I visited a maker of workshop lifting gear that sells from its catalogue to machine shops and small assembly lines. Their customers lift castings and gearboxes by hand, or wait for the overhead crane. They want a floor-standing folding-arm balancing crane: one person takes the part by a handle, its weight is carried, and it goes where it is led.

- **Volume and price:** 120 a year, built to order. A mid-range product, where cost counts but doesn't rule.
- **Load:** 80 kg at 2.8 m from the column. It must also work as close in as 1.1 m.
- **Lift:** hook from 100 mm above the floor to 1.25 m, at 0.3 m/s or more with full load.
- **Hand forces:** under 15 N for up and down; under 50 N to keep a full load moving sideways.
- **Staying put:** a loaded arm stays where it is left, however it is folded.
- **Swing:** some stand beside aisles and need limits that are set on site. Others must turn all the way round. People will lean on the end of the swing with 250 N.
- **Site:** concrete floor at least 200 mm thick, no usable roof steel. Within a 600 mm circle at the floor, under 2.7 m high, no more than 320 kg. Indoors, with oil mist and grinding dust.
- **Supply:** a 220 V single-phase 10 A socket. Many stations have no compressed air.
- **Safety:** the load holds when power fails, a stop is within the hand's reach, and a snagged hook sees at most twice the rated load.
- **Life:** one million full lifts. Any rope drive must meet ISO 16625, group M4.
- **Grippers:** customers' own tools need 24 V from a 3-pole M12 socket at the handle.

The maker fabricates and machines steel. It has two welders, and its tooling money covers small moulds, nothing bigger than a shoebox.

---

**Where the weight goes**

The load and a 3.5 kg handle give 83.5 × 9.81 × 2.8 = 2.3 kN·m at the column. The arm adds roughly 0.6, so I design for 3 kN·m. At the elbow it is about 1.2 kN·m.

A ballasted base would save drilling the floor. But with a tipping edge 0.3 m out, 80 × 2.5 / 0.3 = 670 kg is needed to balance the load alone, and I may have 320. So the column is anchored: a Ø500 × 16 plate with six M16 bonded studs on a 430 circle. The worst stud sees 3,000 / (3 × 0.215) = 4.7 kN before prying. Bonded 130 mm deep, they need 130 + 2 × 18 = 166 mm of the floor's 200.

Stiffness sizes the column, because a leaning column makes the arm drift. A 165 × 11 pipe has I = 16 × 10⁶ mm⁴. Over 1,600 mm it tilts by 3 × 10⁶ × 1,600 / (210,000 × 16 × 10⁶) = 1.4 mrad, or 4 mm at the hook.

With little air on site, a pneumatic balancer is out. A spring balancer holds only the weight it is set for. That leaves an electric hoist. Hung from the tip, its motor, reducer and drum would add about 15 kg to every sideways push. I put it behind the column, where it counterweights the arm a little, and run a 5 mm steel rope along the top of the links.

The links are 1,500 and 1,300 mm. Folded to 140° they bring the hook to 0.98 m from the column. Both are closed square tubes, 102 and 76 mm with 4.8 mm walls. With the elbow at 90° the load twists the inner link by 785 × 1.3 = 1.0 kN·m. That turns it 3.6 mrad between head and elbow; the same tube slit open would be some 300 times softer.

The column swivel uses two opposed 32015 taper bearings. With their outer faces 178 mm apart, each takes 3,000 / 0.178 = 17 kN. The elbow has two 32008 at 131 mm, with 9 kN each. Lock nuts preload both pairs, so there is no play to magnify at the hook.

**A rope that wants to open the elbow**

Loaded, the rope pulls with about 830 N. One sheave centred on the elbow would hold it 45 mm off the axis and turn the arm with 37 N·m. Instead, two sheaves stand on a small carrier that swivels with the rope, which then passes within 22 mm of the axis: 830 × 0.022 = 18 N·m at full fold. Smaller sheaves would bring it closer still, but M4 asks for a pitch diameter of 18 ropes, so they get 90 mm. The tip sheave has 100 and the drum 160.

Elastic twist and a slightly leaning column add about 6 N·m, so the elbow needs some 24 N·m of drag. A phenolic pad rubs on a Ø104 stainless ring, pushed by disc springs: 1,730 × 0.3 × 0.052 = 27 N·m. Springs rather than a bare screw, because the force then survives some wear. A second pad on the swivel housing gives 960 × 0.3 × 0.0677 = 19 N·m, against 9 for a column 3 mrad out of plumb.

**Lifting, holding and being snagged**

A 750 W servo motor gives 2.39 N·m at 3,000 rpm. Through a 50:1 planetary reducer that is 2.39 × 50 × 0.94 = 112 N·m at the drum, or 1,400 N on the rope, and up to 0.50 m/s. I set the drive's torque limit there, so a hook that snags slowly sees 1.7 times the rated load, and I leave out a slip clutch. The motor's 4 N·m spring-applied brake holds 4 × 50 / 0.08 = 2,500 N. The reducer's own output bearings carry the drum; a third bearing beyond it would fight them, so the shaft's far end runs clear in a plate that would only catch it.

The handle's grip slides ±6 mm on ball bushes between two caged springs. It leaves its middle at 6 N and reaches full speed at 10 N. An in-line load cell weighs the part, so the operator can also guide the load itself. When it reads an overload, the drive cuts its pull. The load runs from the rope's socket through an aluminium neck and flange to a steel shaft, the cell, rod and clevis; the plastic shells carry none of it.

For the swing limits, two buffers stand on posts in the slots of a ring, and a finger under the head meets them. A 250 N push at full reach becomes 250 × 2.8 / 0.1525 = 4.6 kN there, hence a 12.7 mm ring. Slid in by 24 mm, the finger passes the buffers. Mains then has to cross an endless joint, so a slip ring hangs under the hollow spindle. The elbow never turns right round, so a cable loop does there. A coiled cable follows the lift, and a small slip ring lets the handle turn.

**Making 120 of them**

Two welders and a good machine shop suggest laser-cut plate, sawn tube and turned parts, with accuracy cut in after welding. The spindle's flange is faced square to its axis. Head and inner link are reamed together for four 13 mm fit bolts, each loaded to about 7 kN. The price is that head and link stay a pair. Shims fill the gaps that welding leaves.

The hoist frame is sand-cast A356 with 1.2° draft, then milled where the plates seat. Its covers are too large for the mould budget and are vacuum-formed ABS. The handle's shells, at most Ø132, can be injection-moulded.

Motor, reducer, drive, bearings, slip rings, load cell and hook are bought.

The pedestal is anchored and levelled within 1 mrad first, on shims and grout that aren't drawn yet, then come swivel, head, inner link, outer link, hoist and handle. The rope is changed through a window in the bearing plate, with only one cover off. Both friction pads are set by a screw from outside.

**Against the brief**

Two changes called for below aren't in the model that follows yet: elbow and dust. Both hold up its release, and so do the peak of a fast snag and the arm's welds.

- 80 kg at 2.8 m: met, with 3,000 / 41 = 73 MPa in the spindle's Ø75 of S355. Close in: met, 0.98 m.
- Hook height: met, 30 to 1,410 mm. Speed: met, up to 0.50 m/s.
- Up and down: 10 N by design. Sideways: (27 + 24) / 1.3 = 39 N across the outer link at full fold, without inertia and seal drag; with the arm nearly straight, a push along it has little lever and needs more: over 50 N once the lever is under 27 / 50 = 0.54 m. The elbow brake in the next point takes the 27 away, but the swing's pad still drags: close to full reach a push along the arm stays too heavy, and the load must first be led across it. That stays open: the buyer has yet to be asked if it will do. Both to be tested.
- Staying put: not met in oil mist. On paper it is 27 against 24 N·m, my thinnest margin. Friction below 0.27 loses it, and wear means resetting the pad. Oil mist alone can do that, so a closed spring-applied brake of some 50 N·m, open only while the load is led, must replace the pad; it needs more 24 V current and a roomier fork. The swing's pad stands in the same mist and fails below 0.3 × 9 / 19 = 0.14, so the column is set plumb within 1 mrad. To be tested.
- Swing: met, limited or endless. The ring's slots leave four 20° gaps where no post can stand; at mounting, the housing can be bolted on one or two holes further to clear them.
- Leaning on the stops: ring, posts and finger are sized for 4.6 kN; along its slot a post has only friction, 27 × 2 × 0.12 = 6.5 kN from its M10 nut, and less if the paint creeps, which would then have to be masked there. To be tested.
- Floor circle 500 mm, height 2,370 mm: met. Mass: not shown yet. It is an estimated 289 kg of 320, and elbow brake and filters come on top; to be added up again and weighed.
- Supply: met, 900 W and about 6 A.
- Oil and dust: not met. Lip seals and a cap close the swivel's and elbow's bearings, but the hoist's covers are vented. Grinding dust can short live parts: the vents need filters and the rope's outlet a brush, and the cooling has to be worked out again. To be tested.
- Power failure: met by the brake, 2,500 N against 830. Stop button on the handle: met. Snag: not met yet. It is 1.7 times when it comes on slowly; at speed the motor's inertia adds to that, and only 0.3 is left for it. That is why the drive cuts its pull when the load cell reads an overload; it may cost speed, and the peak has to be worked out and tested.
- ISO 16625 M4: met in sheave and drum ratios, with the guide sheaves exactly at 18. A 5 mm rope breaks at some 12 kN, 14 times its pull; M4 asks for 4.
- One million lifts: met on paper for the swivel's flanges, by little; not shown for the arm. The flanges' welds bear 71 MPa for two million; one million allows 71 × 2^(1/3) = 89, but with the usual safety factor of 1.35 only 66. With a 12.7 mm flange, lifting the load's 2.2 kN·m would swing the stress at the swivel housing's weld toe by an estimated 65 MPa, 15 of them from the housing's own bending; carried half round the column, load and arm turn it over, by up to 65 × 2 × (2.3 + 0.6) / 2.2 = 171. So this flange and the column's under it are 25.4 mm thick. That quarters the flange's 50, and puts the toe where the housing's wall is thicker and adds only 11.4: (50 / 4 + 11.4) × 2 × 2.9 / 2.2 = 63. The spindle's flange turns with the arm and sees only the lift and the folding. At 17.5 mm the lift would be just under 70, 16 of them the spindle's own; at its 20 mm it is 16 + 54 × (17.5 / 20)² = 57. Folding the arm back empty takes another (1.2 - 1.02) × (1 + cos 40°) = 0.3 kN·m off: 57 × (2.2 + 0.3) / 2.2 = 65. Folding the loaded arm swings the moment at the elbow sleeve's 4 mm fillets by 1.2 × (1 + cos 40°) = 2.1 kN·m; the arm's welds have to be worked out, and enlarged if they fall short. To be tested. The rope is a wear part.
- Gripper socket: met, but the whole handle has only 0.3 A at 24 V; what the customers' tools draw isn't known yet and must be asked.
- Price: not costed, nor are the frame's pattern and the covers' forming tools. These are bigger than a shoebox, so the maker has to agree to them.

design.py (build123d, millimetres) builds the pieces and their assembly, and ends with product, the parts list, where each made piece names the folder of its shop programs. Its other words: bodies: what moves as one, the first standing still; joins: how the copies of a body hold; joints: a tree, each at 0 in the pose drawn; stops: copies that meet at the end of a range; couples: gears, screws, belts and cables; followers: pushed along until they touch; springs: their two ends; cables: drawn only; order: each copy with the way it comes from, and how far; show: about six seconds of the product at work; stands: false if it is held, hung or bolted down; mounted: what a wall, door or bench holds; carries: the load of its use; yearly: how many are made in a year; spec: the ratings, loads, sizes and flows of such a product; drives: what moves each axis; tools: tool points with their payload; unit: two parts of one bought reducer or screw. Part 1 of 5:

FILE: design.py
"""Floor-mounted folding-arm jib crane with a servo wire-rope balancer, 80 kg at 2.8 m."""

import functools
import math

from build123d import *


# Axes. Heights are measured from the floor, x along each link.
INNER_REACH, OUTER_REACH = 1500, 1300
SWING, ELBOW, ELBOW_RANGE = -62, 55, 140
HANDLE_Z, LIFT_UP, LIFT_DOWN = 1630, 240, 1140
PEDESTAL_TURN, NECK_TURN, HANDLE_TURN, HOOK_TURN = -79, -10, 35, 45
PAYLOAD_KG = 80
ROPE_D, ROPE_Z, GUIDE_Z = 5, 2290, 2310  # the rope's height at drum and tip, and over the elbow

# Stock plate, and holes for metric screws
T2, T3, T5, T6, T10, T13, T16, T19, T25 = 1.9, 3.04, 4.76, 6.35, 9.53, 12.7, 15.88, 19.05, 25.4
CLEAR = {3: 3.4, 4: 4.5, 5: 5.5, 6: 6.6, 8: 9, 10: 11, 12: 13.5, 16: 18}
CLOSE = {6: 6.2, 8: 8.2, 10: 10.5, 12: 12.5}
BLIND = {3: 12, 4: 12, 5: 17, 6: 16, 8: 26, 10: 24}  # depth of a tapped blind hole
PITCH = {3: 0.5, 4: 0.7, 5: 0.8, 6: 1, 8: 1.25, 10: 1.5, 12: 1.75, 16: 2}
HEXAGON = {4: (7, 2.8, 3.2), 8: (13, 5.3, 6.8), 10: (16, 6.4, 8.4), 12: (18, 7.5, 10.8), 16: (24, 10, 14.8), 24: (36, 15, 21.5)}  # across flats, head, nut
CAP_HEAD = {3: (5.5, 2.5), 4: (7, 3), 5: (8.5, 4), 6: (10, 5), 8: (13, 6), 10: (16, 8), 12: (18, 10)}  # diameter, key
BUTTON_HEAD = {4: (7.6, 2.2, 2.5), 10: (17.5, 5.5, 6)}  # diameter, height, key
SUNK_HEAD = {6: (13.44, 4), 8: (17.92, 5)}  # ISO 10642: diameter, key
WASHER = {5: (5.3, 10, 1), 10: (10.5, 20, 2), 12: (13, 24, 2.5), 16: (17, 30, 3)}  # bore, outside, thickness
THICK_WASHER, LARGE_WASHER = (8.4, 21, 4), (10.5, 30, 2.5)  # DIN 7349 and ISO 7093
BALL_BEARING = {6200: (10, 16.4, 30, 9), 6201: (12, 18.4, 32, 10), 3203: (17, 24.5, 40, 17.5)}  # bore, between the rings, outside, width
TAPER_BEARING = {32015: (75, 115, 25, 19), 32008: (40, 68, 19, 14.5)}  # bore, outside, width, cup
GLAND_THREAD, GLAND_PITCH = 16, 1.5
SOCKET_THREAD, SOCKET_PITCH, SOCKET_FLATS, SOCKET_NOSE, PLUG_L = 12, 1, 15, 12, 52  # M12 connectors, IEC 61076-2
WELD_PLAY, WELD_ROOT = 0.3, 2  # a side, where a laser-cut hole goes over a pilot; the land of a bevel
EDGE_BREAK = 0.3  # cut edges that a hand meets are chamfered by so much, or tumbled; they are drawn square

# Pedestal
BASE_D, BASE_BORE, ANCHOR_CIRCLE, ANCHORS = 500, 120, 430, 6
COLUMN_D, COLUMN_WALL, COLUMN_TOP = 165.1, 11.112, 1600  # tube 6 1/2 x 7/16 inch
GUSSET_W, GUSSET_H, GUSSET_TOE = 95, 200, 12
INLET_Z, INLET_ANGLE, INLET_L = 80, 210, 12  # mains inlet behind the column
FLANGE_D, FLANGE_CIRCLE, FLANGE_BOLTS, FLANGE_START, PILOT_D = 270, 228, 6, 8, 136

# Column swivel
HOUSING_D, HOUSING_BORE, HOUSING_TOP = 139.7, 101.6, 1815
MAIN_BORE, MAIN_SEAT, MAIN_WIDTH = TAPER_BEARING[32015][:3]
MAIN_CUP_FIT, MAIN_CONE_FIT, MAIN_CONE_SLIDE = MAIN_SEAT - 0.04, MAIN_BORE + 0.025, MAIN_BORE - 0.02  # P7, m5, and g6 for the cone that the nut moves
LOWER_CUP_Z, UPPER_CUP_Z, MAIN_SEAL_W = 1650, 1778, 10
SPINDLE_FOOT, SPINDLE_BORE, SPINDLE_COLLAR, SPINDLE_PILOT, SPINDLE_PITCH = 1608, 25.4, 90, 70, 2
SPINDLE_HEAD_D, SPINDLE_HEAD_H, SPINDLE_SEAT = 113, 10, 104
LOCK_NUT_D, LOCK_NUT_W, LOCK_NUT_CIRCLE = 98, 16, 87
CAP_D, CAP_CIRCLE, MAINS_RING_D, MAINS_RING_L, MAINS_RING_FLATS, MAINS_RING_CIRCLE = 135.5, 125, 40, 60, 36, 56
DRAG_Z, DRAG_ANGLE, DRAG_LUG_H, DRAG_SCREW_L = 1809, 137, 28, 30  # the swing's friction pad hangs under the spindle's flange, between two bolts
SPINDLE_EARTH_R, SPINDLE_EARTH_WAY = 25, 8
RING_Z, RING_D, RING_HUB, RING_RIM, BUFFER_CIRCLE, RING_SLOT_ARC, RING_WINDOW_ARC = 1784, 336, 172, 274, 305, 70, 48
RING_COLLAR_D, RING_SCREW_CIRCLE, KEY_NOTCH = 206, 176, 14
BUFFER_D, BUFFER_H, BUFFER_Z, BUFFER_ANGLES = 28, 22, 1814, (112, 247)
STOP_POST_D, STOP_POST_NECK, STOP_POST_FOOT_D, STOP_POST_FOOT_H, STOP_POST_STUD = 16, 14, 30, 5, 28
FINGER_FROM, FINGER_TO, FINGER_W, FINGER_SCREWS, FINGER_TRAVEL, FINGER_SLOT = 87, 160, 40, (98, 120), 24, 10.8

# Head
HEAD_FLANGE_Z, HEAD_FLANGE_D, HEAD_CIRCLE = 1827, 260, 216
HEAD_BOLT_ANGLES = [side * a + half for half in (0, 180) for side in (1, -1) for a in (18, 68)]
HEAD_FLANGE_T, HEAD_BASE_T = 20, 11  # as faced after welding
HEAD_FOOT = HEAD_FLANGE_Z + HEAD_FLANGE_T + HEAD_BASE_T
HEAD_GAP, HEAD_TAIL, HEAD_TOE, HEAD_BACK, HEAD_FRONT = 104, -100, 110, 106, 296
HEAD_SHOULDER, HEAD_CRANK, HEAD_TOP, HEAD_CORNER = 2012, 55, 2312, 18
WEB_X, LOWER_SHELF, UPPER_SHELF = 42, (122, 208, 1945), (115, 288, 2062)  # shelves: from, to, height
MOUNT_W, MOUNT_H, MOUNT_Z, MOUNT_HOLES = 180, 136, 2142, (148, 80)

# Links and elbow
LINK_W, LINK_WALL, LINK_CORNER, LINK_Z, LINK_START = 101.6, 4.76, 8, 2200, 110
LINK_SHIM = (13, 19, 0.5)  # DIN 988, chosen to fill the welded head's gap
CROSS_D, CROSS_L, CROSS_X = 22.225, HEAD_GAP - 2 * LINK_SHIM[2], (124, 278)
CROSS_RISE = (LINK_W + CROSS_D) / 2
LINK_FIT, LINK_BOLT_L, LINK_BOLT_THREAD = 13, 145, 22.5  # fit bolts DIN 609 M12, k6 in H7
FISHMOUTH = 22  # the link's side walls end this far from the elbow axis
SLEEVE_D, SLEEVE_BORE, SLEEVE_FOOT, SLEEVE_TOP = 101.6, 60.325, 2111, 2260
PIN_D, ELBOW_SEAT, ELBOW_WIDTH = TAPER_BEARING[32008][:3]
ELBOW_SEAL_W, BUSH_D, BUSH_FOOT, BUSH_FLOOR = 8, 50, 2097.5, 5
ELBOW_SEAT_DEPTH, ELBOW_CUP_FIT = ELBOW_SEAL_W + 1 + ELBOW_WIDTH, ELBOW_SEAT - 0.04  # P7
PIN_HEAD_D, PIN_HEAD_H, PIN_SHOULDER, PIN_END, PIN_THREAD, PIN_PITCH = 60, 4, 2104, 2064, 24, 1.5
PEG_D, PEG_FIT, PIN_PEG_AT, PIN_PEG_L = 6, 5.97, (-27, 0), 16  # dowel pins ISO 2338 and their reamed holes
TRACK_D, TRACK_BORE, TRACK_H = 104, 92, 12
JIB_W, JIB_CORNER, JIB_TOP, JIB_START = 76.2, 6, 2263, 135
JIB_BOTTOM, FORK_FLOOR = JIB_TOP - JIB_W, SLEEVE_FOOT - 2
FORK_NOSE_R, FORK_END, FORK_END_W, FORK_GUSSET_END, FORK_ARCH = 55, 235, 88, 312, 44
FORK_HOLES, FORK_HOLE_Z = ((165, 26), (205, 22), (240, 17)), 2154  # x, diameter
PAD_L, PAD_W, PAD_H, LUG_GAP, LUG_W, LUG_H, PAD_SCREW_RISE, PAD_SCREW_L = 26, 42, 22, 2, 46, 25, 12, 35
PAD_POCKET, PAD_POCKET_D, PAD_PIN_SPAN, PAD_PIN_L, PAD_PIN_DEPTH = 20, 16.5, 29, 24, 16
PAD_SPRING_BORE, PAD_SPRING_D, PAD_SPRING_L = 8.2, 16, 12  # the swing's twelve disc springs DIN 2093 A 16 in series, 15 long when free
BRAKE_SPRING_L = 13.5  # the elbow's seven nested pairs of the same discs, 15.05 long when free
BUMPER_L, BUMPER_H, BUMPER_T, BUMPER_BEVEL, BUMPER_Z, BUMPER_HOLES, BUMPER_FLOOR, BUMPER_RECESS = 85, 32, 30, 8, 2224, 40, 14, 11
FOLD = math.radians(180 - ELBOW_RANGE)
BUMPER_X = INNER_REACH - (JIB_W / 2 + (LINK_W / 2 + BUMPER_T) * math.cos(FOLD)) / math.sin(FOLD) + BUMPER_BEVEL - BUMPER_L / 2
GROMMET_HOLE, LINK_OUTLET, JIB_INLET, JIB_OUTLET = 20, INNER_REACH - 120, 270, 1075  # the holes pass an M12 plug

# Sheaves and tip
GROOVE_R, GROOVE_FLARE = 3, 30
GUIDE_D, GUIDE_PITCH_D, GUIDE_W, GUIDE_Y, GUIDE_LIP, GUIDE_POST_D, POST_BORE = 96, 90, 16, 49, 25, 16, 10.2
GUIDE_CLIP_D, GUIDE_CLIP_GROOVE = 31.4, 1.3  # DIN 472, 30 mm
CARRIER_X, CARRIER_W, CARRIER_HUB, CARRIER_BLEND, CARRIER_LIP = 12, 26, 52, 10, 34  # the swivel under the guide sheaves
PIVOT_D, _, CARRIER_BORE, PIVOT_W = BALL_BEARING[3203]
PIVOT_HEAD_D, PIVOT_HEAD_H, PIVOT_SPIGOT_D, PIVOT_SPIGOT_L, PIVOT_WASHER = 23, 2.5, 12, 4, (17, 24, 1)  # the washer is DIN 988
SHEAVE_D, SHEAVE_PITCH_D, SHEAVE_W, SHEAVE_RIB, SHEAVE_LIP, SPACER_D, SPACER_BORE = 112, 100, 26, 6, 27, 18, 12.2
AXLE_X, AXLE_Z = OUTER_REACH - SHEAVE_PITCH_D / 2, ROPE_Z - SHEAVE_PITCH_D / 2
CHEEK_TAIL, CHEEK_FRONT, CHEEK_CHIN, CHEEK_TOP, CHEEK_RAMP, CHEEK_STEP, JIB_SHORT = -185, 105, 2215, 2370, -125, (-100, -65), 105
JIB_END = AXLE_X - JIB_SHORT
KEEPER_D, TIP_KEEPERS = 25, ((4, 72), (72, 5))  # from the axle
TIP_SHIM, KEEPER_SHIM, AXLE_SHIM = 1, (10, 16), (12, 18)  # DIN 988, chosen in steps of 0.1 to fill the cheeks' welded and painted gap
TIP_STACK = JIB_W - 2 * TIP_SHIM
TAB_W, TAB_AT, TAB_SOCKET_Y = 30, (97, 62), 20  # the tab for the coil's socket, from the axle
HANGER_W, HANGER_L, HANGER_EAR, HANGER_BEND, HANGER_LEAN, HANGER_HOLE, HANGER_CORNER = 20, 70, 34, 2.5, 18, 25, 4
COIL_D, COIL_CABLE, COIL_OPEN, COIL_CLOSED = 100, 6.5, (46, 43, 39, 38, 36, 34, 29, 24, 18, 12), 15

# Hoist: x toward the link, y up
HOIST_X, DRUM_PITCH_D = -200, 160
HOIST_Z = ROPE_Z - DRUM_PITCH_D / 2
FRAME_L, FRAME_H, FRAME_BEVEL, FRAME_CORNER, FRAME_WALL, FRAME_RIM, FRAME_LIP, LIP_INSET, CAST_DRAFT = 364, 304, 55, 24, 15, 88, 98, 7.5, 1.2
FRAME_FACE, FOOT_FROM, FOOT_TO, FOOT_HALF = 184, -132, 40, 86
SNOUT_D, SNOUT_BORE, SNOUT_FROM, LEDGE_D, LEDGE_DEPTH, LEDGE_W = 124, 104, 112, 80, 7, 9
ROPE_GUIDE_D, ROPE_GUIDE_T, ROPE_GUIDE_SLOT, ROPE_GUIDE_HOLES = 101, 6, (72, 11), 91
BAY, BOSS_AT, BOSS_R, SEAT_D, SEAT_RISE = JIB_W / 2, (150, 244), 17, 22, 2
DOWEL_D, DOWEL_FIT, DOWEL_L, DOWEL_HOLE = 12, 11.97, 10, 6
DOWEL_SLOT_L, DOWEL_LEAD_IN = 14, 0.5  # each plate has a hole for one dowel and a slot for the other
CLAMP_LUG_SPAN, CLAMP_LUG_R, CLAMP_LUG_T, LIP_RELIEF = 256, 10, 14, 24  # where the casting is held for milling
MAINS_GLAND_AT, BACK_OFF_AT, SIGNAL_SOCKET_AT = (-108, -62), (95, -68), (22, -68)  # x, z in the floor, twice; y, z in the front
BUTTON_THREAD, BUTTON_PITCH, BUTTON_THREAD_L, BUTTON_L = 16, 1, 12, 26
GLAND_POCKET, GLAND_POCKET_HALF, GLAND_POCKET_DEPTH = (-150, -88), 78, 6  # from and to, in x
COVER_WALL, COVER_EDGE, COVER_DRAFT, COVER_BEVEL, LONG_COVER, SHORT_COVER = 2.3, 14, 4, 38, 310, 240
COVER_STEP, COVER_STEP_BACK, COVER_ROOF = 12, 50, 3  # top and bottom step in over the rear; the crown falls from its ridge by an angle
COVER_SCREW_X, COVER_SCREW_Z, COVER_RIM, COVER_PLAY = 60, FRAME_RIM + 5, FRAME_RIM + 0.3, 0.5
VENT_W, VENT_PITCH, VENT_L, VENT_ROWS, BEVEL_VENT_L, VENT_START, LONG_VENTS, SHORT_VENTS = 6, 12, 66, (-48, 48), 42, 130, 10, 5
PLATE_INSET, PLATE_CORNER = 20, 12
HOIST_KEEPERS = [(96 * math.cos(math.radians(a)), 96 * math.sin(math.radians(a))) for a in (120, 270)]
MOTOR_NM, MOTOR_RPM, RATIO, GEAR_EFFICIENCY = 2.39, 3000, 50, 0.94
REDUCER_PILOT, REDUCER_FLANGE, REDUCER_CIRCLE, REDUCER_NOSE, REDUCER_L = 90, 118, 109, 30, 130
HUB_D, HUB_SCREW_Z = 35, -17
OUTPUT_D, OUTPUT_CIRCLE, OUTPUT_PILOT = 63, 50, 31.5  # ISO 9409-1-50
MOTOR_W, MOTOR_SPIGOT, MOTOR_CIRCLE, MOTOR_SHAFT, MOTOR_KEY, STATOR_L, BRAKE_L, ENCODER_L = 80, 70, 90, 19, 6, 85, 33, 20
MOTOR_DECK, BEARING_DECK = BAY + T10, -BAY - T13
OUTPUT_Z = MOTOR_DECK - REDUCER_NOSE
MOTOR_Z = OUTPUT_Z + REDUCER_L
DRUM_D, DRUM_W, DRUM_RECESS, DRUM_WEB, DRUM_LEAD, ROPE_EXIT, ROPE_TURNS = 159, 68, 136, 12, 7, 26, 7.8
DRUM_SHELF, DRUM_WELL, NOTCH_W = -26, 68, 10.5  # the face that carries the rope clamp, the bore for the shaft's flange, and the rope's way through the rim
CLAMP_R, CLAMP_SIZE, CLAMP_HOLES, CLAMP_GROOVE = 50.5, (32, 20), 16, (5.5, 4.2)
ROPE_WINDOW = (-32, 54, 32, 116)  # from and to in x, and in y
ROPE_START, GROOVE_START, GROOVE_TURNS = ROPE_EXIT - ROPE_TURNS * DRUM_LEAD, ROPE_EXIT - 9.25 * DRUM_LEAD, 11  # the groove starts on the -x side
SHAFT_FLANGE_D, SHAFT_FLANGE_T, SHAFT_D, SHAFT_END, SHAFT_HOLE, TONGUE_W, TONGUE_H = 66, 8, 25, -60, 26, 4, 4
DRIVE_AT, DRIVE_SIZE, DRIVE_HOLES = (-112, 0), (50, 150, 140), 164
RESISTOR_AT, RESISTOR_SIZE, RESISTOR_HOLES = (108, 62), (84, 26, 24), 36
FAN_AT, FAN_W, FAN_T, FAN_HOLES, FAN_BORE = (124, -30), 60, 25, 50, 56
SLACK_AT, SLACK_HOLES, SLACK_PIVOT, SLACK_ROLLER_X = (132, 24), 22, (0, 10), 92
SUPPLY_AT, SUPPLY_SIZE, SUPPLY_HOLES = (-108, 22), (82, 92, 30), 102
TERMINAL_AT, TERMINAL_SIZE, TERMINAL_HOLES = (-62, -72), (40, 36, 34), 46
CONTACTOR_AT, CONTACTOR_SIZE, CONTACTOR_HOLES = (52, -82), (46, 36, 56), 46
EARTH_AT, LIMIT_D, LIMIT_L, LIMIT_HOLES = (-26, -70), 62, 58, 74
HOIST_BOARD_AT, HOIST_BOARD_SIZE, HOIST_BOARD_HOLES, BOARD_T, STANDOFF_L = (102, 18), (84, 110), (74, 100), 1.6, 8
HOIST_PLUGS = {"supply": (-27, -37), "handle": (35, -4), "drive": (8, -48), "limits": (-36, 0), "slack": (34, 30), "brake": (8, 46), "fan": (24, 46), "contactor": (-24, 46),
               "back off": (-27.5, 0)}
LARGE_PLUG_H = 10  # the 5.08 mm plugs stand so high on the board
CABLE_WAYS, CABLE_WAY_BORE = ((-130, -100), (118, -88)), 14  # one for 220 V and one for 24 V, both under the drum and far from the rope

# Handle: z from the top of its head
NECK_D, NECK_TOP, NECK_CAVITY, NECK_ROOF, NECK_CIRCLE, NECK_BOLT_Z, NECK_BOLT_SEAT, NECK_BOLT_RECESS = 56, 100, 38, 45, 47, 78, 20, 14
NECK_FLUTE_D, NECK_FLUTE_TOP = 28, 76  # room for fingers round the plug
SOCKET_D, SOCKET_FOOT, SOCKET_TOP, SOCKET_FLOOR = 20, 66, 112, 87
STUD_D, STUD_TIP, STUD_THREAD_L, STUD_FLATS, STUD_FLATS_L, SWAGE_D, SWAGE_L = 10, 94, 28, 11, 8, 9, 48  # the rope's swaged stud
ROPE_END = STUD_TIP + STUD_THREAD_L + STUD_FLATS_L
DECK_D, DECK_FOOT, DECK_TOP, DECK_SPIGOT, THRUST_Z, PLUG_R = 90, 1, 9, 15, 12, 36
SWIVEL_D, THRUST_D, THRUST_W, SWIVEL_BUSH_D = 15, 28, 9, 17  # bearing 51102
DRIVER_SLOT, TOMMY_D, TOMMY_Z = (4, 3), 5, -108
RING_ROTOR_D, RING_ROTOR_L, RING_SCREW_Z = 24, 34, -30
CROWN_D, WAIST_D, BAND_D, CHIN_D, SHELL_WALL, MOULD_DRAFT = 92, 124, 132, 76, 3, 1.2
BAND_TOP, BAND_FOOT, CHIN_Z, POST_CIRCLE, POST_D, POST_START, POST_SEAT = -50, -106, -127, 102, 9.5, 60, -107
POST_RIB, INSERT_HOLE, INSERT_L, HEAD_POCKET, SENSOR_HOLE = 2.2, 5, 6, 8, 7
STOP_BUTTON_Z, STOP_BUTTON_X, STOP_RECESS, STOP_HOLE, TOOL_SOCKET_Z, TOOL_SOCKET_Y, TOOL_RECESS = -27, 50, 32, 16.5, -30, 50, 22
FACET_X, FACET_H, FACET_BLEND, WINDOW, BUTTON_Y, BUTTON_HOLE, PANEL_Z = 58, 32, 2, (28, 18), 23, 8.4, -78
CHASSIS_D, CHASSIS_BORE, CELL_D, CELL_L, CELL_THREAD = 114, 12.2, 34, 34, 12
CELL_TOP = BAND_TOP - T3
HANDLE_BOARD_D, HANDLE_BOARD_BORE, HANDLE_BOARD_CIRCLE, HANDLE_BOARD_START = 86, 37, 76, 60
HANDLE_PLUG_CIRCLE, HANDLE_PLUGS = 75, {"display": -8, "hand": 14, "float": 36, "menu": -36, "stop": 82, "grip": 120, "ring": 158, "cell": 210, "tool": 243}  # angles
CHASSIS_WAYS, CHASSIS_WAY_R, CHASSIS_WAY_D = (100, 140, 262), 47, 11
COLLAR_D, COLLAR_FOOT, COLLAR_ROOF, COLLAR_SPIGOT, COLLAR_CIRCLE, POT_R, SENSOR_R = 58, -152, -132, 43, 50, 15.5, 24.6
ROD_D, GRIP_TRAVEL, POT_THREAD, POT_ROD, SENSOR_THREAD = 16, 6, 8, 3, 4
BALL_BUSH_D, BALL_BUSH_L, BALL_BUSH_TOP = 24, 30, -190  # KH1630
GRIP_RING_D, GRIP_RING_GROOVE, GRIP_RING_OUTSIDE = 15.2, 1.3, 18.9  # snap ring SW 16
UPPER_WASHER, LOWER_WASHER = (16.1, 22, 1), (17, 28, 2.5)  # DIN 988 and ISO 7092
GRIP_TOP, GRIP_D, GRIP_NECK_D, GRIP_FLANGE_D, GRIP_FLANGE_TOP, GRIP_FOOT = COLLAR_ROOF - GRIP_TRAVEL, 40, 37, 64, -281, -294
GRIP_PIN_D, GRIP_PIN_L, GRIP_PIN_DEPTH, GRIP_PIN_HOLE = 5, 35, 16, 5.5
SPRING_D, SPRING_WIRE, SPRING_L, SPRING_COILS = 19.5, 1.2, 28, 6
UPPER_SPRING_FREE, LOWER_SPRING_FREE = 33, 45  # the longer one also carries the grip and the potentiometer's spring, 3.4 N
CLEVIS_D, CLEVIS_TOP, CLEVIS_THROAT, CLEVIS_FOOT, CLEVIS_FLATS, CLEVIS_SLOT, HOOK_PIN_Z, HOOK_PIN_HOLE = 48, -292, -338, -371, 32, 13, -357, 10.2
HOOK_SPINE = [(0, -10, 7, 4.5), (-1, -24, 8, 7), (-9, -44, 10, 10), (-21, -66, 11, 9), (-25, -87, 11, 8), (-17, -105, 11, 7.5), (0, -112, 11, 7),
              (16, -105, 9, 6.5), (24, -89, 7, 5.5), (27, -70, 4, 3.5)]  # x, z, half depth, half width
HOOK_EYE, HOOK_EYE_W, LATCH_PIVOT, LATCH_TIP = 14, 10, (8, -38), (20.5, -72)


def on_circle(diameter, angles):
    return [(diameter / 2 * math.cos(math.radians(a)), diameter / 2 * math.sin(math.radians(a))) for a in angles]


def spaced(count, start=0):
    return [start + 360 * k / count for k in range(count)]


def corners(width, height, at=(0, 0)):
    return [(at[0] + i * width / 2, at[1] + j * height / 2) for i, j in ((1, 1), (-1, 1), (-1, -1), (1, -1))]


def pair(span, at=(0, 0)):
    return [(at[0], at[1] + side * span / 2) for side in (1, -1)]


def across(span, at=(0, 0)):
    return [(at[0] + side * span / 2, at[1]) for side in (1, -1)]


def chamfered(profile):
    """The corners of a turned profile; a third number breaks that corner by so much."""
    points = []
    for before, here, after in zip(profile[-1:] + profile[:-1], profile, profile[1:] + profile[:1]):
        for other in (before, after) if len(here) == 3 else ():
            share = here[2] / math.dist(here[:2], other[:2])
            points.append(tuple(h + (o - h) * share for h, o in zip(here[:2], other[:2])))
        if len(here) == 2:
            points.append(here)
    return points


def half_section(profile):
    """A sketch of (radius, z) corners, to revolve about Z."""
    return Plane.XZ * Face(Wire.make_polygon(chamfered(profile)))


def ring_profile(bore, outside, foot, top, edge=0.5):
    return [(bore / 2, foot, edge), (outside / 2, foot, edge), (outside / 2, top, edge), (bore / 2, top, edge)]


def facing(point, direction):
    return Location(Plane(point, z_dir=direction))


UP = (Align.CENTER, Align.CENTER, Align.MIN)
DOWN = (Align.CENTER, Align.CENTER, Align.MAX)
FLIP = Rot(180, 0, 0)
UPRIGHT, ALONG = Rot(90, 0, 0), Location(Plane.YZ)  # a plate in the XZ plane, its thickness toward -y; a plate across the link


# ---------------------------------------------------------------- pedestal and swivel

ANCHOR_AT, FLANGE_HOLES = on_circle(ANCHOR_CIRCLE, spaced(ANCHORS, 30)), on_circle(FLANGE_CIRCLE, spaced(FLANGE_BOLTS))
CAP_SCREWS, MAINS_RING_SCREWS, HEAD_BOLT_AT = on_circle(CAP_CIRCLE, spaced(4, 45)), on_circle(MAINS_RING_CIRCLE, spaced(3)), on_circle(HEAD_CIRCLE, HEAD_BOLT_ANGLES)
FINGER_SCREW_AT, HOUSING_EARTH, SPINDLE_EARTH = [(-r, 0) for r in FINGER_SCREWS], (CAP_CIRCLE / 2, 0), (SPINDLE_EARTH_R, 0)
CAP_HOLES = [*CAP_SCREWS, HOUSING_EARTH]


def make_base_plate():
    with BuildPart() as plate:
        with BuildSketch():
            Circle(BASE_D / 2)
            Circle(BASE_BORE / 2, mode=Mode.SUBTRACT)  # drain
            with Locations(*ANCHOR_AT):
                Circle(CLEAR[16] / 2, mode=Mode.SUBTRACT)
        extrude(amount=T16)
    return plate.part


def make_column():
    """Its top end is bevelled by hand and welded through to the flange, under a 6 mm fillet; the bevel isn't drawn."""
    with BuildPart() as column:
        with BuildSketch(Plane.XY.offset(T16)):
            Circle(COLUMN_D / 2)
            Circle(COLUMN_D / 2 - COLUMN_WALL, mode=Mode.SUBTRACT)
        extrude(amount=COLUMN_TOP - T16)
        with Locations(facing((0, 0, INLET_Z), (1, 0, 0))):
            Cylinder(GLAND_THREAD / 2, COLUMN_D, align=UP, mode=Mode.SUBTRACT)
    return column.part


def make_base_gusset():
    with BuildPart() as gusset:
        with BuildSketch():
            Polygon((GUSSET_TOE, 0), (GUSSET_W, 0), (GUSSET_W, GUSSET_TOE / 2), (GUSSET_TOE, GUSSET_H), (0, GUSSET_H), (0, GUSSET_TOE), align=None)
        extrude(amount=T10)
    return gusset.part


def column_flange_sketch():
    with BuildSketch() as disc:
        Circle(FLANGE_D / 2)
        Circle(PILOT_D / 2, mode=Mode.SUBTRACT)
        with Locations(*FLANGE_HOLES):
            Circle(CLEAR[12] / 2, mode=Mode.SUBTRACT)
    return disc.sketch


def make_column_flange():
    with BuildPart() as flange:
        extrude(column_flange_sketch(), amount=T25)
    return flange.part


FLANGE_BEVEL = T25 - WELD_ROOT


def make_housing_flange():
    """A butt weld fills the bevel from below and is faced with the joint; its root is ground out from above and closed by a 6 mm fillet, so that no gap is left.
    80 kg at full reach, carried half round the column, swing the stress at the fillet's toe by about 63 MPa; with a safety factor of 1.35 it bears 66 MPa a million times."""
    with BuildPart() as flange:
        extrude(column_flange_sketch(), amount=T25)
        chamfer(flange.faces().sort_by(Axis.Z)[0].inner_wires().sort_by(SortBy.LENGTH)[-1].edges(), FLANGE_BEVEL)
    return flange.part


HOUSING_NECK, RING_COLLAR_Z = PILOT_D - 2 * WELD_PLAY, RING_Z - T10
HOUSING_PROFILE = [
    (MAIN_CUP_FIT / 2, COLUMN_TOP, 1), (HOUSING_NECK / 2, COLUMN_TOP, 1), (HOUSING_NECK / 2, COLUMN_TOP + 2 * T25), (HOUSING_D / 2, COLUMN_TOP + 2 * T25),
    (HOUSING_D / 2, RING_COLLAR_Z), (HOUSING_NECK / 2, RING_COLLAR_Z), (HOUSING_NECK / 2, HOUSING_TOP, 1.5), (MAIN_CUP_FIT / 2, HOUSING_TOP, 1),
    (MAIN_CUP_FIT / 2, UPPER_CUP_Z), (HOUSING_BORE / 2, UPPER_CUP_Z), (HOUSING_BORE / 2, LOWER_CUP_Z), (MAIN_CUP_FIT / 2, LOWER_CUP_Z)]
RING_SCREWS = on_circle(RING_SCREW_CIRCLE, spaced(4, 45))


def make_swivel_housing():
    """The drag pad rubs on its neck, above the stop ring and outside the sealed room of the bearings."""
    with BuildPart() as housing:
        revolve(half_section(HOUSING_PROFILE), Axis.Z)
        with Locations(*[(x, y, COLUMN_TOP) for x, y in CAP_HOLES]):
            Cylinder(4 / 2, BLIND[4], align=UP, mode=Mode.SUBTRACT)
    return housing.part


def make_ring_collar():
    """Welded from below only, so that the stop ring lies flat on it. Its notches let a key pass to the stop finger's inner screw."""
    with BuildPart() as collar:
        with BuildSketch():
            Circle(RING_COLLAR_D / 2)
            Circle(PILOT_D / 2, mode=Mode.SUBTRACT)
            with Locations(*RING_SCREWS):
                Circle(CLEAR[10] / 2, mode=Mode.SUBTRACT)
            with PolarLocations(RING_COLLAR_D / 2, 4):
                SlotCenterToCenter(RING_COLLAR_D - 2 * FINGER_SCREWS[0], KEY_NOTCH, mode=Mode.SUBTRACT)
        extrude(amount=T10)
    return collar.part


def make_stop_ring():
    """A key reaches both screws of the stop finger from below, through its windows."""
    with BuildPart() as ring:
        with BuildSketch():
            Circle(RING_D / 2)
            Circle(PILOT_D / 2, mode=Mode.SUBTRACT)
            with Locations(*RING_SCREWS):
                Circle(10 / 2, mode=Mode.SUBTRACT)
            for middle in spaced(4):
                with BuildLine(mode=Mode.PRIVATE) as slot:
                    CenterArc((0, 0), BUFFER_CIRCLE / 2, middle - RING_SLOT_ARC / 2, RING_SLOT_ARC)
                SlotArc(slot.edge(), CLEAR[10], mode=Mode.SUBTRACT)
                with BuildLine(mode=Mode.PRIVATE) as window:
                    CenterArc((0, 0), (RING_HUB + RING_RIM) / 4, middle - RING_WINDOW_ARC / 2, RING_WINDOW_ARC)
                SlotArc(window.edge(), (RING_RIM - RING_HUB) / 2, mode=Mode.SUBTRACT)
        extrude(amount=T13)
    return ring.part


STOP_POST_TOP = BUFFER_Z + BUFFER_H - RING_Z - T13
STOP_POST_PROFILE = [
    (0, -STOP_POST_STUD), (10 / 2, -STOP_POST_STUD, 1), (10 / 2, 0), (STOP_POST_FOOT_D / 2, 0, 0.5), (STOP_POST_FOOT_D / 2, STOP_POST_FOOT_H, 1),
    (STOP_POST_D / 2, STOP_POST_FOOT_H), (STOP_POST_D / 2, STOP_POST_TOP - BUFFER_H), (STOP_POST_NECK / 2, STOP_POST_TOP - BUFFER_H),
    (STOP_POST_NECK / 2, STOP_POST_TOP, 1), (0, STOP_POST_TOP)]


def make_stop_post():
    """Carries a buffer; its nut clamps it anywhere along a slot of the ring."""
    return turned(STOP_POST_PROFILE)


SPINDLE_SHOULDER, SPINDLE_STEP, SPINDLE_TOP = UPPER_CUP_Z + MAIN_WIDTH, UPPER_CUP_Z - 4, HEAD_FOOT - 2
SPINDLE_PROFILE = [
    (SPINDLE_BORE / 2, SPINDLE_FOOT, 1), (MAIN_CONE_SLIDE / 2, SPINDLE_FOOT, 1.5), (MAIN_CONE_SLIDE / 2, SPINDLE_STEP - 1), (MAIN_CONE_FIT / 2, SPINDLE_STEP),
    (MAIN_CONE_FIT / 2, SPINDLE_SHOULDER), (SPINDLE_COLLAR / 2, SPINDLE_SHOULDER, 1), (SPINDLE_COLLAR / 2, HEAD_FLANGE_Z - SPINDLE_HEAD_H),
    (SPINDLE_HEAD_D / 2, HEAD_FLANGE_Z - SPINDLE_HEAD_H, 1), (SPINDLE_HEAD_D / 2, HEAD_FLANGE_Z), (SPINDLE_SEAT / 2 - WELD_PLAY, HEAD_FLANGE_Z),
    (SPINDLE_SEAT / 2 - WELD_PLAY, HEAD_FLANGE_Z + WELD_ROOT), (SPINDLE_PILOT / 2 - WELD_PLAY, HEAD_FLANGE_Z + HEAD_FLANGE_T), (SPINDLE_PILOT / 2 - WELD_PLAY, SPINDLE_TOP, 1),
    (SPINDLE_BORE / 2, SPINDLE_TOP, 1)]


def make_spindle():
    """The flange lies on its head: a butt weld fills the bevel through the flange's thickness and is faced with it, and a 6 mm fillet closes the underside.
    A lift of 80 kg at full reach swings the stress beside them by under 60 MPa, and by about 65 when the arm is then folded back empty."""
    with BuildPart() as spindle:
        revolve(half_section(SPINDLE_PROFILE), Axis.Z)
        with Locations(*[(x, y, SPINDLE_FOOT) for x, y in MAINS_RING_SCREWS]):
            Cylinder(4 / 2, BLIND[4], align=UP, mode=Mode.SUBTRACT)
        with Locations((*SPINDLE_EARTH, SPINDLE_TOP)):
            Cylinder(4 / 2, BLIND[4], align=DOWN, mode=Mode.SUBTRACT)
    return spindle.part


def head_flange_sketch(bore):
    with BuildSketch() as disc:
        Circle(HEAD_FLANGE_D / 2)
        Circle(bore / 2, mode=Mode.SUBTRACT)
        with Locations(*HEAD_BOLT_AT):
            Circle(CLEAR[12] / 2, mode=Mode.SUBTRACT)
    return disc.sketch


def make_spindle_flange():
    """Its top is faced after welding, square to the spindle within 0.05."""
    with BuildPart() as flange:
        extrude(head_flange_sketch(SPINDLE_SEAT), amount=HEAD_FLANGE_T)
        with Locations(*FINGER_SCREW_AT):
            Cylinder(10 / 2, HEAD_FLANGE_T, align=UP, mode=Mode.SUBTRACT)
    return flange.part


def make_swivel_cap():
    """Closes the housing; its two flats keep the slip ring's stator from turning."""
    with BuildPart() as cap:
        Cylinder(CAP_D / 2, T3, align=UP)
        with BuildSketch():
            Circle(MAINS_RING_D / 2 + 0.3)
            Rectangle(MAINS_RING_FLATS + 0.6, CAP_D, mode=Mode.INTERSECT)
        extrude(amount=T3, mode=Mode.SUBTRACT)
        with Locations(*CAP_HOLES):
            Cylinder(CLEAR[4] / 2, T3, align=UP, mode=Mode.SUBTRACT)
    return cap.part


def make_stop_finger():
    """Meets the buffers; slid in along its slot, it passes them and the arm swings all round."""
    slot = FINGER_SCREWS[1] - FINGER_SCREWS[0] + FINGER_TRAVEL
    with BuildPart() as finger:
        with BuildSketch():
            with Locations(((FINGER_FROM + FINGER_TO) / 2, 0)):
                RectangleRounded(FINGER_TO - FINGER_FROM, FINGER_W, 3)
            with Locations((FINGER_SCREWS[0] + slot / 2, 0)):
                SlotOverall(slot + 10.1, FINGER_SLOT, mode=Mode.SUBTRACT)
        extrude(amount=T10)
    return finger.part


# ---------------------------------------------------------------- head

LINK_BOLT_AT = [(x, LINK_Z + side * CROSS_RISE) for x in CROSS_X for side in (1, -1)]


def make_head_base():
    """Its underside is faced after welding, flat within 0.05."""
    with BuildPart() as base:
        extrude(head_flange_sketch(SPINDLE_PILOT), amount=HEAD_BASE_T)
    return base.part


def make_side_plate():
    """Head and inner link are reamed together, in a jig that holds the elbow's bores square to the faced base within 0.5 mrad; four fit bolts keep them so."""
    with BuildPart() as plate:
        with BuildSketch() as outline:
            Polygon((HEAD_TAIL, HEAD_FOOT), (HEAD_TOE, HEAD_FOOT), (HEAD_FRONT, HEAD_SHOULDER), (HEAD_FRONT, HEAD_TOP), (HEAD_BACK, HEAD_TOP),
                    (HEAD_BACK, HEAD_SHOULDER + HEAD_CRANK), (HEAD_BACK - HEAD_CRANK, HEAD_SHOULDER), (HEAD_TAIL, HEAD_SHOULDER), align=None)
            fillet(outline.vertices().filter_by(lambda v: v.Y > HEAD_FOOT + 1 and abs(v.Y - HEAD_SHOULDER - HEAD_CRANK) > 1), HEAD_CORNER)
            with Locations(*LINK_BOLT_AT):
                Circle(LINK_FIT / 2, mode=Mode.SUBTRACT)
        extrude(amount=T10)
    return plate.part


def cross_plate(length):
    with BuildPart() as plate:
        with BuildSketch():
            Rectangle(length, HEAD_GAP, align=(Align.MIN, Align.CENTER))
        extrude(amount=T6)
    return plate.part


def make_head_web():
    return cross_plate(HEAD_SHOULDER - HEAD_FOOT - 8)


def make_lower_shelf():
    return cross_plate(LOWER_SHELF[1] - LOWER_SHELF[0])


def make_upper_shelf():
    return cross_plate(UPPER_SHELF[1] - UPPER_SHELF[0])


def make_head_rib():
    with BuildPart() as rib:
        with BuildSketch():
            Polygon((WEB_X + T6 + 8, HEAD_FOOT), (HEAD_TOE - 6, HEAD_FOOT), (LOWER_SHELF[1], LOWER_SHELF[2]), (WEB_X + T6, LOWER_SHELF[2]), (WEB_X + T6, HEAD_FOOT + 8), align=None)
        extrude(amount=T6)
    return rib.part


def make_mounting_plate():
    with BuildPart() as plate:
        with BuildSketch():
            RectangleRounded(MOUNT_W, MOUNT_H, 12)
            with Locations(*corners(*MOUNT_HOLES)):
                Circle(CLEAR[10] / 2, mode=Mode.SUBTRACT)
            Circle(6, mode=Mode.SUBTRACT)  # vents the welded tube
        extrude(amount=T10)
    return plate.part


def square_tube(width, corner):
    with BuildSketch() as section:
        RectangleRounded(width, width, corner)
        RectangleRounded(width - 2 * LINK_WALL, width - 2 * LINK_WALL, corner - LINK_WALL, mode=Mode.SUBTRACT)
    return section.sketch


BRACKET_FROM, BRACKET_TO = HOIST_X + FRAME_FACE + T10, HEAD_BACK - 2 * T10


def make_bracket_tube():
    with BuildPart() as tube:
        extrude(Plane.YZ.offset(BRACKET_FROM) * square_tube(LINK_W, LINK_CORNER), amount=BRACKET_TO - BRACKET_FROM)
    return tube.part


# ---------------------------------------------------------------- links, elbow and tip

BUMPER_SCREWS, GUIDE_AT = across(BUMPER_HOLES, (BUMPER_X, BUMPER_Z - LINK_Z)), pair(2 * GUIDE_Y)
FISHMOUTH_D, PIN_HOLE, PIN_SEAT = SLEEVE_D + 0.04, PIN_D + 0.03, PIN_D - 0.01


def make_inner_link():
    with BuildPart() as link:
        extrude(Plane.YZ.offset(LINK_START) * square_tube(LINK_W, LINK_CORNER), amount=INNER_REACH - FISHMOUTH - LINK_START)
        with Locations((INNER_REACH, 0, 0)):
            Cylinder(FISHMOUTH_D / 2, 2 * LINK_W, mode=Mode.SUBTRACT)
        with Locations(*[facing((x, 0, z), (0, 1, 0)) for x, z in BUMPER_SCREWS]):
            Cylinder(5 / 2, 2 * LINK_W, mode=Mode.SUBTRACT)
        with Locations((LINK_OUTLET, 0, 0)):
            Cylinder(GROMMET_HOLE / 2, LINK_W, align=DOWN, mode=Mode.SUBTRACT)
    return link.part


CROSS_PROFILE = [(0, -CROSS_L / 2), (CROSS_D / 2, -CROSS_L / 2, 0.5), (CROSS_D / 2, CROSS_L / 2, 0.5), (0, CROSS_L / 2)]


def make_cross_sleeve():
    """Stands proud of the tube at both ends, so that the bolt clamps it and not the tube."""
    with BuildPart() as sleeve:
        revolve(half_section(CROSS_PROFILE), Axis.Z)
        Cylinder(LINK_FIT / 2, CROSS_L, mode=Mode.SUBTRACT)
    return sleeve.part


SLEEVE_PROFILE = [
    (ELBOW_CUP_FIT / 2, SLEEVE_FOOT, 1), (TRACK_BORE / 2 + 0.035, SLEEVE_FOOT, 1), (TRACK_BORE / 2 + 0.035, SLEEVE_FOOT + TRACK_H), (SLEEVE_D / 2, SLEEVE_FOOT + TRACK_H),
    (SLEEVE_D / 2, SLEEVE_TOP, 1), (ELBOW_CUP_FIT / 2, SLEEVE_TOP, 1), (ELBOW_CUP_FIT / 2, SLEEVE_TOP - ELBOW_SEAT_DEPTH), (SLEEVE_BORE / 2, SLEEVE_TOP - ELBOW_SEAT_DEPTH),
    (SLEEVE_BORE / 2, SLEEVE_FOOT + ELBOW_SEAT_DEPTH), (ELBOW_CUP_FIT / 2, SLEEVE_FOOT + ELBOW_SEAT_DEPTH)]
TRACK_PROFILE = ring_profile(TRACK_BORE, TRACK_D, 0, TRACK_H)
UPPER_CONE_TOP, LOWER_CONE_FOOT = SLEEVE_TOP - ELBOW_SEAL_W - 1, SLEEVE_FOOT + ELBOW_SEAL_W + 1
ELBOW_SPACER_PROFILE = ring_profile(PIN_D + 0.1, BUSH_D - 0.05, UPPER_CONE_TOP, JIB_TOP)
BUSH_PROFILE = [(PIN_THREAD / 2 + 0.5, BUSH_FOOT, 0.5), (BUSH_D / 2 - 0.025, BUSH_FOOT, 0.5), (BUSH_D / 2 - 0.025, LOWER_CONE_FOOT, 1), (PIN_D / 2 + 0.025, LOWER_CONE_FOOT, 0.5),
                (PIN_D / 2 + 0.025, BUSH_FOOT + BUSH_FLOOR), (PIN_THREAD / 2 + 0.5, BUSH_FOOT + BUSH_FLOOR)]
FORK_ROOF = JIB_TOP + T13
PIN_TOP = FORK_ROOF + PIN_HEAD_H
PIN_PROFILE = [(0, PIN_END), (PIN_THREAD / 2, PIN_END, 1.2), (PIN_THREAD / 2, PIN_SHOULDER), (PIN_SEAT / 2, PIN_SHOULDER, 1), (PIN_SEAT / 2, FORK_ROOF),
               (PIN_HEAD_D / 2, FORK_ROOF), (PIN_HEAD_D / 2, PIN_TOP, 0.5), (0, PIN_TOP)]


def turned(profile):
    with BuildPart() as piece:
        revolve(half_section(profile), Axis.Z)
    return piece.part


def make_elbow_sleeve():
    return turned(SLEEVE_PROFILE)


def make_brake_ring():
    return turned(TRACK_PROFILE)


def make_elbow_spacer():
    return turned(ELBOW_SPACER_PROFILE)


def make_elbow_bush():
    """Slides in the lower fork plate, so that the nut preloads both bearings."""
    return turned(BUSH_PROFILE)


def make_elbow_pin():
    """A dowel in the notch of its head clocks it, and holds it while the nut is set; the sheave carrier's pivot is let into its top."""
    with BuildPart() as pin:
        revolve(half_section(PIN_PROFILE), Axis.Z)
        with BuildSketch(Plane.XY.offset(FORK_ROOF)):
            SlotCenterPoint((-PIN_HEAD_D / 2, 0), PIN_PEG_AT, CLOSE[PEG_D])
        extrude(amount=PIN_HEAD_H, mode=Mode.SUBTRACT)
        with Locations((CARRIER_X, 0, PIN_TOP)):
            Cylinder(8 / 2, BLIND[8], align=DOWN, mode=Mode.SUBTRACT)
            Cylinder(PIVOT_SPIGOT_D / 2, PIVOT_SPIGOT_L + 1, align=DOWN, mode=Mode.SUBTRACT)
    return pin.part


CARRIER_Z, CARRIER_SEAT = PIN_TOP + PIVOT_WASHER[2], CARRIER_BORE - 0.02  # N7
CARRIER_TOP, PIVOT_NECK, PIVOT_SHOULDER, PIVOT_FOOT = CARRIER_Z + T19, CARRIER_Z + PIVOT_W, PIN_TOP + 0.3, PIN_TOP - PIVOT_SPIGOT_L
PIVOT_TOP = PIVOT_NECK + PIVOT_HEAD_H
PIVOT_PROFILE = [(CLOSE[8] / 2, PIVOT_FOOT, 0.3), (PIVOT_SPIGOT_D / 2 - 0.015, PIVOT_FOOT, 0.5), (PIVOT_SPIGOT_D / 2 - 0.015, PIVOT_SHOULDER),
                 (PIVOT_D / 2 - 0.01, PIVOT_SHOULDER, 0.3), (PIVOT_D / 2 - 0.01, PIVOT_NECK), (PIVOT_HEAD_D / 2, PIVOT_NECK, 0.3), (PIVOT_HEAD_D / 2, PIVOT_TOP, 0.5),
                 (CLOSE[8] / 2, PIVOT_TOP, (SUNK_HEAD[8][0] - CLOSE[8]) / 2)]


def make_carrier_pivot():
    """Its collar clamps the bearing's inner ring on the pin's head with 18 kN, of which the rope's tilt needs 11; its spigot takes the shear."""
    return turned(PIVOT_PROFILE)


def make_sheave_carrier():
    """The rope swings it to half the elbow's angle, and so passes within 22 mm of the elbow's axis however the arm is folded."""
    with BuildPart() as carrier:
        with BuildSketch() as outline:
            SlotCenterToCenter(2 * GUIDE_Y, CARRIER_W, rotation=90)
            Circle(CARRIER_HUB / 2)
            fillet(outline.vertices().filter_by(lambda v: 1 < abs(v.Y) < CARRIER_HUB / 2), CARRIER_BLEND)
            Circle(CARRIER_LIP / 2, mode=Mode.SUBTRACT)
            with Locations(*GUIDE_AT):
                Circle(10 / 2, mode=Mode.SUBTRACT)
        extrude(amount=T19)
        revolve(half_section([(0, 0), (CARRIER_SEAT / 2 + 0.5, 0), (CARRIER_SEAT / 2, 0.5), (CARRIER_SEAT / 2, PIVOT_W), (0, PIVOT_W)]), Axis.Z, mode=Mode.SUBTRACT)
    return carrier.part

def make_bumper():
    with BuildPart() as bumper:
        Box(BUMPER_L, BUMPER_H, BUMPER_T, align=UP)
        chamfer(bumper.edges().filter_by(Axis.Y).group_by(Axis.Z)[-1], BUMPER_BEVEL)
        with Locations(*[(x, y, BUMPER_T) for x, y in across(BUMPER_HOLES)]):
            CounterBoreHole(CLEAR[5] / 2, BUMPER_RECESS / 2, BUMPER_T - BUMPER_FLOOR)
    return bumper.part


def make_outer_link():
    with BuildPart() as link:
        extrude(Plane.YZ.offset(JIB_START) * square_tube(JIB_W, JIB_CORNER), amount=JIB_END - JIB_START)
        with Locations((JIB_INLET, 0, 0), (JIB_OUTLET, 0, 0)):
            Cylinder(GROMMET_HOLE / 2, JIB_W, align=DOWN, mode=Mode.SUBTRACT)
    return link.part


def fork_plate_sketch():
    lean = math.asin((FORK_NOSE_R - FORK_END_W / 2) / FORK_END)
    x, y = FORK_NOSE_R * math.sin(lean), FORK_NOSE_R * math.cos(lean)
    with BuildSketch() as outline:
        with BuildLine():
            ThreePointArc((x, y), (-FORK_NOSE_R, 0), (x, -y))
            Polyline((x, -y), (FORK_END, -FORK_END_W / 2), (FORK_END, FORK_END_W / 2), (x, y))
        make_face()
        fillet(outline.vertices().group_by(Axis.X)[-1], 5)
    return outline.sketch


def make_upper_fork_plate():
    with BuildPart() as plate:
        extrude(fork_plate_sketch(), amount=T13, dir=(0, 0, 1))
        Cylinder(PIN_HOLE / 2, T13, align=UP, mode=Mode.SUBTRACT)
        with Locations(PIN_PEG_AT):
            Cylinder(PEG_FIT / 2, T13, align=UP, mode=Mode.SUBTRACT)
    return plate.part


def make_lower_fork_plate():
    with BuildPart() as plate:
        extrude(fork_plate_sketch(), amount=T10, dir=(0, 0, 1))
        Cylinder(BUSH_D / 2, T10, align=UP, mode=Mode.SUBTRACT)
    return plate.part


def make_fork_gusset():
    with BuildPart() as gusset:
        with BuildSketch():
            Polygon((JIB_START, FORK_FLOOR), (FORK_END - 4, FORK_FLOOR), (FORK_GUSSET_END, JIB_BOTTOM - 3), (FORK_GUSSET_END, JIB_BOTTOM), (JIB_START, JIB_BOTTOM), align=None)
            for x, diameter in FORK_HOLES:
                with Locations((x, FORK_HOLE_Z)):
                    Circle(diameter / 2, mode=Mode.SUBTRACT)
        extrude(amount=T5)
    return gusset.part


def make_fork_web():
    """Closes the tube; its arch lets a driver reach the friction screw."""
    with BuildPart() as web:
        with BuildSketch():
            Rectangle(JIB_W, JIB_TOP - FORK_FLOOR, align=(Align.CENTER, Align.MIN))
            SlotCenterToCenter(2 * (FORK_HOLE_Z - FORK_FLOOR - 10), FORK_ARCH, rotation=90, mode=Mode.SUBTRACT)
        extrude(amount=T5)
    return web.part


PAD_PINS, DRAG_DROP = across(PAD_PIN_SPAN), HEAD_FLANGE_Z - DRAG_Z
# Along a pad's screw, from its track
PAD_SPRING_X, LUG_X = PAD_L - PAD_POCKET + T3, PAD_L + LUG_GAP
PAD_SCREW_TIP, DRAG_SCREW_TIP, LUG_BACK = PAD_SPRING_X + BRAKE_SPRING_L + T3, PAD_SPRING_X + PAD_SPRING_L + T3, LUG_X + T10


def pad_lug(height, rise):
    with BuildPart() as lug:
        with BuildSketch() as outline:
            Rectangle(LUG_W, height, align=(Align.CENTER, Align.MIN))
            fillet(outline.vertices().group_by(Axis.Y)[-1], 8)
            with Locations((0, rise)):
                Circle(8 / 2, mode=Mode.SUBTRACT)
                with Locations(*PAD_PINS):
                    Circle(PEG_FIT / 2, mode=Mode.SUBTRACT)
        extrude(amount=T10)
    return lug.part


def make_brake_lug():
    return pad_lug(LUG_H, PAD_SCREW_RISE)


def make_drag_lug():
    return pad_lug(DRAG_LUG_H, DRAG_DROP)


def friction_pad(track_d):
    """Slides on two pins, which take the drag; the screw only pushes, through the disc springs in its pocket."""
    back = track_d / 2 + PAD_L
    with BuildPart() as pad:
        with BuildSketch():
            with Locations((back, 0)):
                Rectangle(PAD_L + 10, PAD_W, align=(Align.MAX, Align.CENTER))
            Circle(track_d / 2, mode=Mode.SUBTRACT)
        extrude(amount=PAD_H)
        with Locations(ALONG * Pos(0, PAD_H / 2, back)):
            Cylinder(PAD_POCKET_D / 2, PAD_POCKET, align=DOWN, mode=Mode.SUBTRACT)
            with Locations(*PAD_PINS):
                Cylinder(CLOSE[PEG_D] / 2, PAD_PIN_DEPTH, align=DOWN, mode=Mode.SUBTRACT)
    return pad.part


def make_brake_pad():
    return friction_pad(TRACK_D)


def make_drag_pad():
    return friction_pad(HOUSING_NECK)


def make_spring_seat():
    with BuildPart() as seat:
        Cylinder(PAD_SPRING_D / 2, T3, align=UP)
    return seat.part


def rope_groove(pitch_d, outside_d):
    """The section of a sheave's groove: a round floor between flared flanks."""
    centre, flare = pitch_d / 2 - ROPE_D / 2 + GROOVE_R, math.radians(GROOVE_FLARE)
    r, z = centre - GROOVE_R * math.sin(flare), GROOVE_R * math.cos(flare)
    mouth = z + (outside_d / 2 + 1 - r) * math.tan(flare)
    with BuildSketch(Plane.XZ) as groove:
        with BuildLine():
            ThreePointArc((r, z), (centre - GROOVE_R, 0), (r, -z))
            Polyline((r, -z), (outside_d / 2 + 1, -mouth), (outside_d / 2 + 1, mouth), (r, z))
        make_face()
    return groove.sketch


GUIDE_SEAT, GUIDE_BEARING_W = BALL_BEARING[6200][2] - 0.08, BALL_BEARING[6200][3]
GUIDE_PROFILE = [(GUIDE_SEAT / 2, -GUIDE_W / 2, 0.8), (GUIDE_D / 2, -GUIDE_W / 2, 1), (GUIDE_D / 2, GUIDE_W / 2, 1), (GUIDE_LIP / 2, GUIDE_W / 2, 0.5),
                 (GUIDE_LIP / 2, GUIDE_BEARING_W / 2), (GUIDE_SEAT / 2, GUIDE_BEARING_W / 2)]
GUIDE_POST_PROFILE = ring_profile(POST_BORE, GUIDE_POST_D, 0, GUIDE_Z - GUIDE_BEARING_W / 2 - CARRIER_TOP, 0.3)
SHEAVE_SEAT = BALL_BEARING[6201][2] - 0.08
SHEAVE_PROFILE = [(SHEAVE_SEAT / 2, -SHEAVE_W / 2, 0.8), (SHEAVE_D / 2, -SHEAVE_W / 2, 2), (SHEAVE_D / 2, SHEAVE_W / 2, 2), (SHEAVE_SEAT / 2, SHEAVE_W / 2, 0.8),
                  (SHEAVE_SEAT / 2, SHEAVE_RIB / 2), (SHEAVE_LIP / 2, SHEAVE_RIB / 2), (SHEAVE_LIP / 2, -SHEAVE_RIB / 2), (SHEAVE_SEAT / 2, -SHEAVE_RIB / 2)]
AXLE_SPACER_PROFILE = ring_profile(SPACER_BORE, SPACER_D, 0, (TIP_STACK - SHEAVE_W) / 2, 0.3)
BEARING_SPACER_PROFILE = ring_profile(SPACER_BORE, SPACER_D, 0, SHEAVE_RIB, 0.3)
KEEPER_PROFILE = ring_profile(CLOSE[10], KEEPER_D, -TIP_STACK / 2, TIP_STACK / 2)
DRUM_KEEPER_PROFILE = ring_profile(CLOSE[10], KEEPER_D, -BAY, BAY)


def make_guide_sheave():
    with BuildPart() as sheave:
        revolve(half_section(GUIDE_PROFILE), Axis.Z)
        revolve(rope_groove(GUIDE_PITCH_D, GUIDE_D), Axis.Z, mode=Mode.SUBTRACT)
        with Locations((0, 0, -GUIDE_BEARING_W / 2)):
            Cylinder(GUIDE_CLIP_D / 2, GUIDE_CLIP_GROOVE, align=DOWN, mode=Mode.SUBTRACT)
    return sheave.part


def make_tip_sheave():
    with BuildPart() as sheave:
        revolve(half_section(SHEAVE_PROFILE), Axis.Z)
        revolve(rope_groove(SHEAVE_PITCH_D, SHEAVE_D), Axis.Z, mode=Mode.SUBTRACT)
    return sheave.part


def make_sheave_post():
    return turned(GUIDE_POST_PROFILE)


def make_axle_spacer():
    return turned(AXLE_SPACER_PROFILE)


def make_bearing_spacer():
    return turned(BEARING_SPACER_PROFILE)


def make_rope_keeper():  # its gap to the sheave is less than the rope is thick
    return turned(KEEPER_PROFILE)


def make_drum_keeper():  # fills the milled gap between the hoist's plates
    return turned(DRUM_KEEPER_PROFILE)


def make_tip_cheek():
    with BuildPart() as cheek:
        with BuildSketch() as outline:
            Polygon((CHEEK_TAIL, JIB_BOTTOM), (CHEEK_STEP[0], JIB_BOTTOM), (CHEEK_STEP[1], CHEEK_CHIN), (CHEEK_FRONT, CHEEK_CHIN), (CHEEK_FRONT, CHEEK_TOP),
                    (0, CHEEK_TOP), (CHEEK_RAMP, JIB_TOP), (CHEEK_TAIL, JIB_TOP), align=None)
            fillet(outline.vertices(), 3)
            with Locations((0, AXLE_Z)):
                Circle(CLOSE[12] / 2, mode=Mode.SUBTRACT)
                with Locations(*TIP_KEEPERS):
                    Circle(CLOSE[10] / 2, mode=Mode.SUBTRACT)
        extrude(amount=T6)
    return cheek.part


def make_socket_tab():
    """Welded between the cheeks; the coiled cable plugs in under it."""
    with BuildPart() as tab:
        with BuildSketch():
            Rectangle(TAB_W, JIB_W)
            with Locations((0, TAB_SOCKET_Y)):
                Circle(CLOSE[SOCKET_THREAD] / 2, mode=Mode.SUBTRACT)
        extrude(amount=T3)
    return tab.part
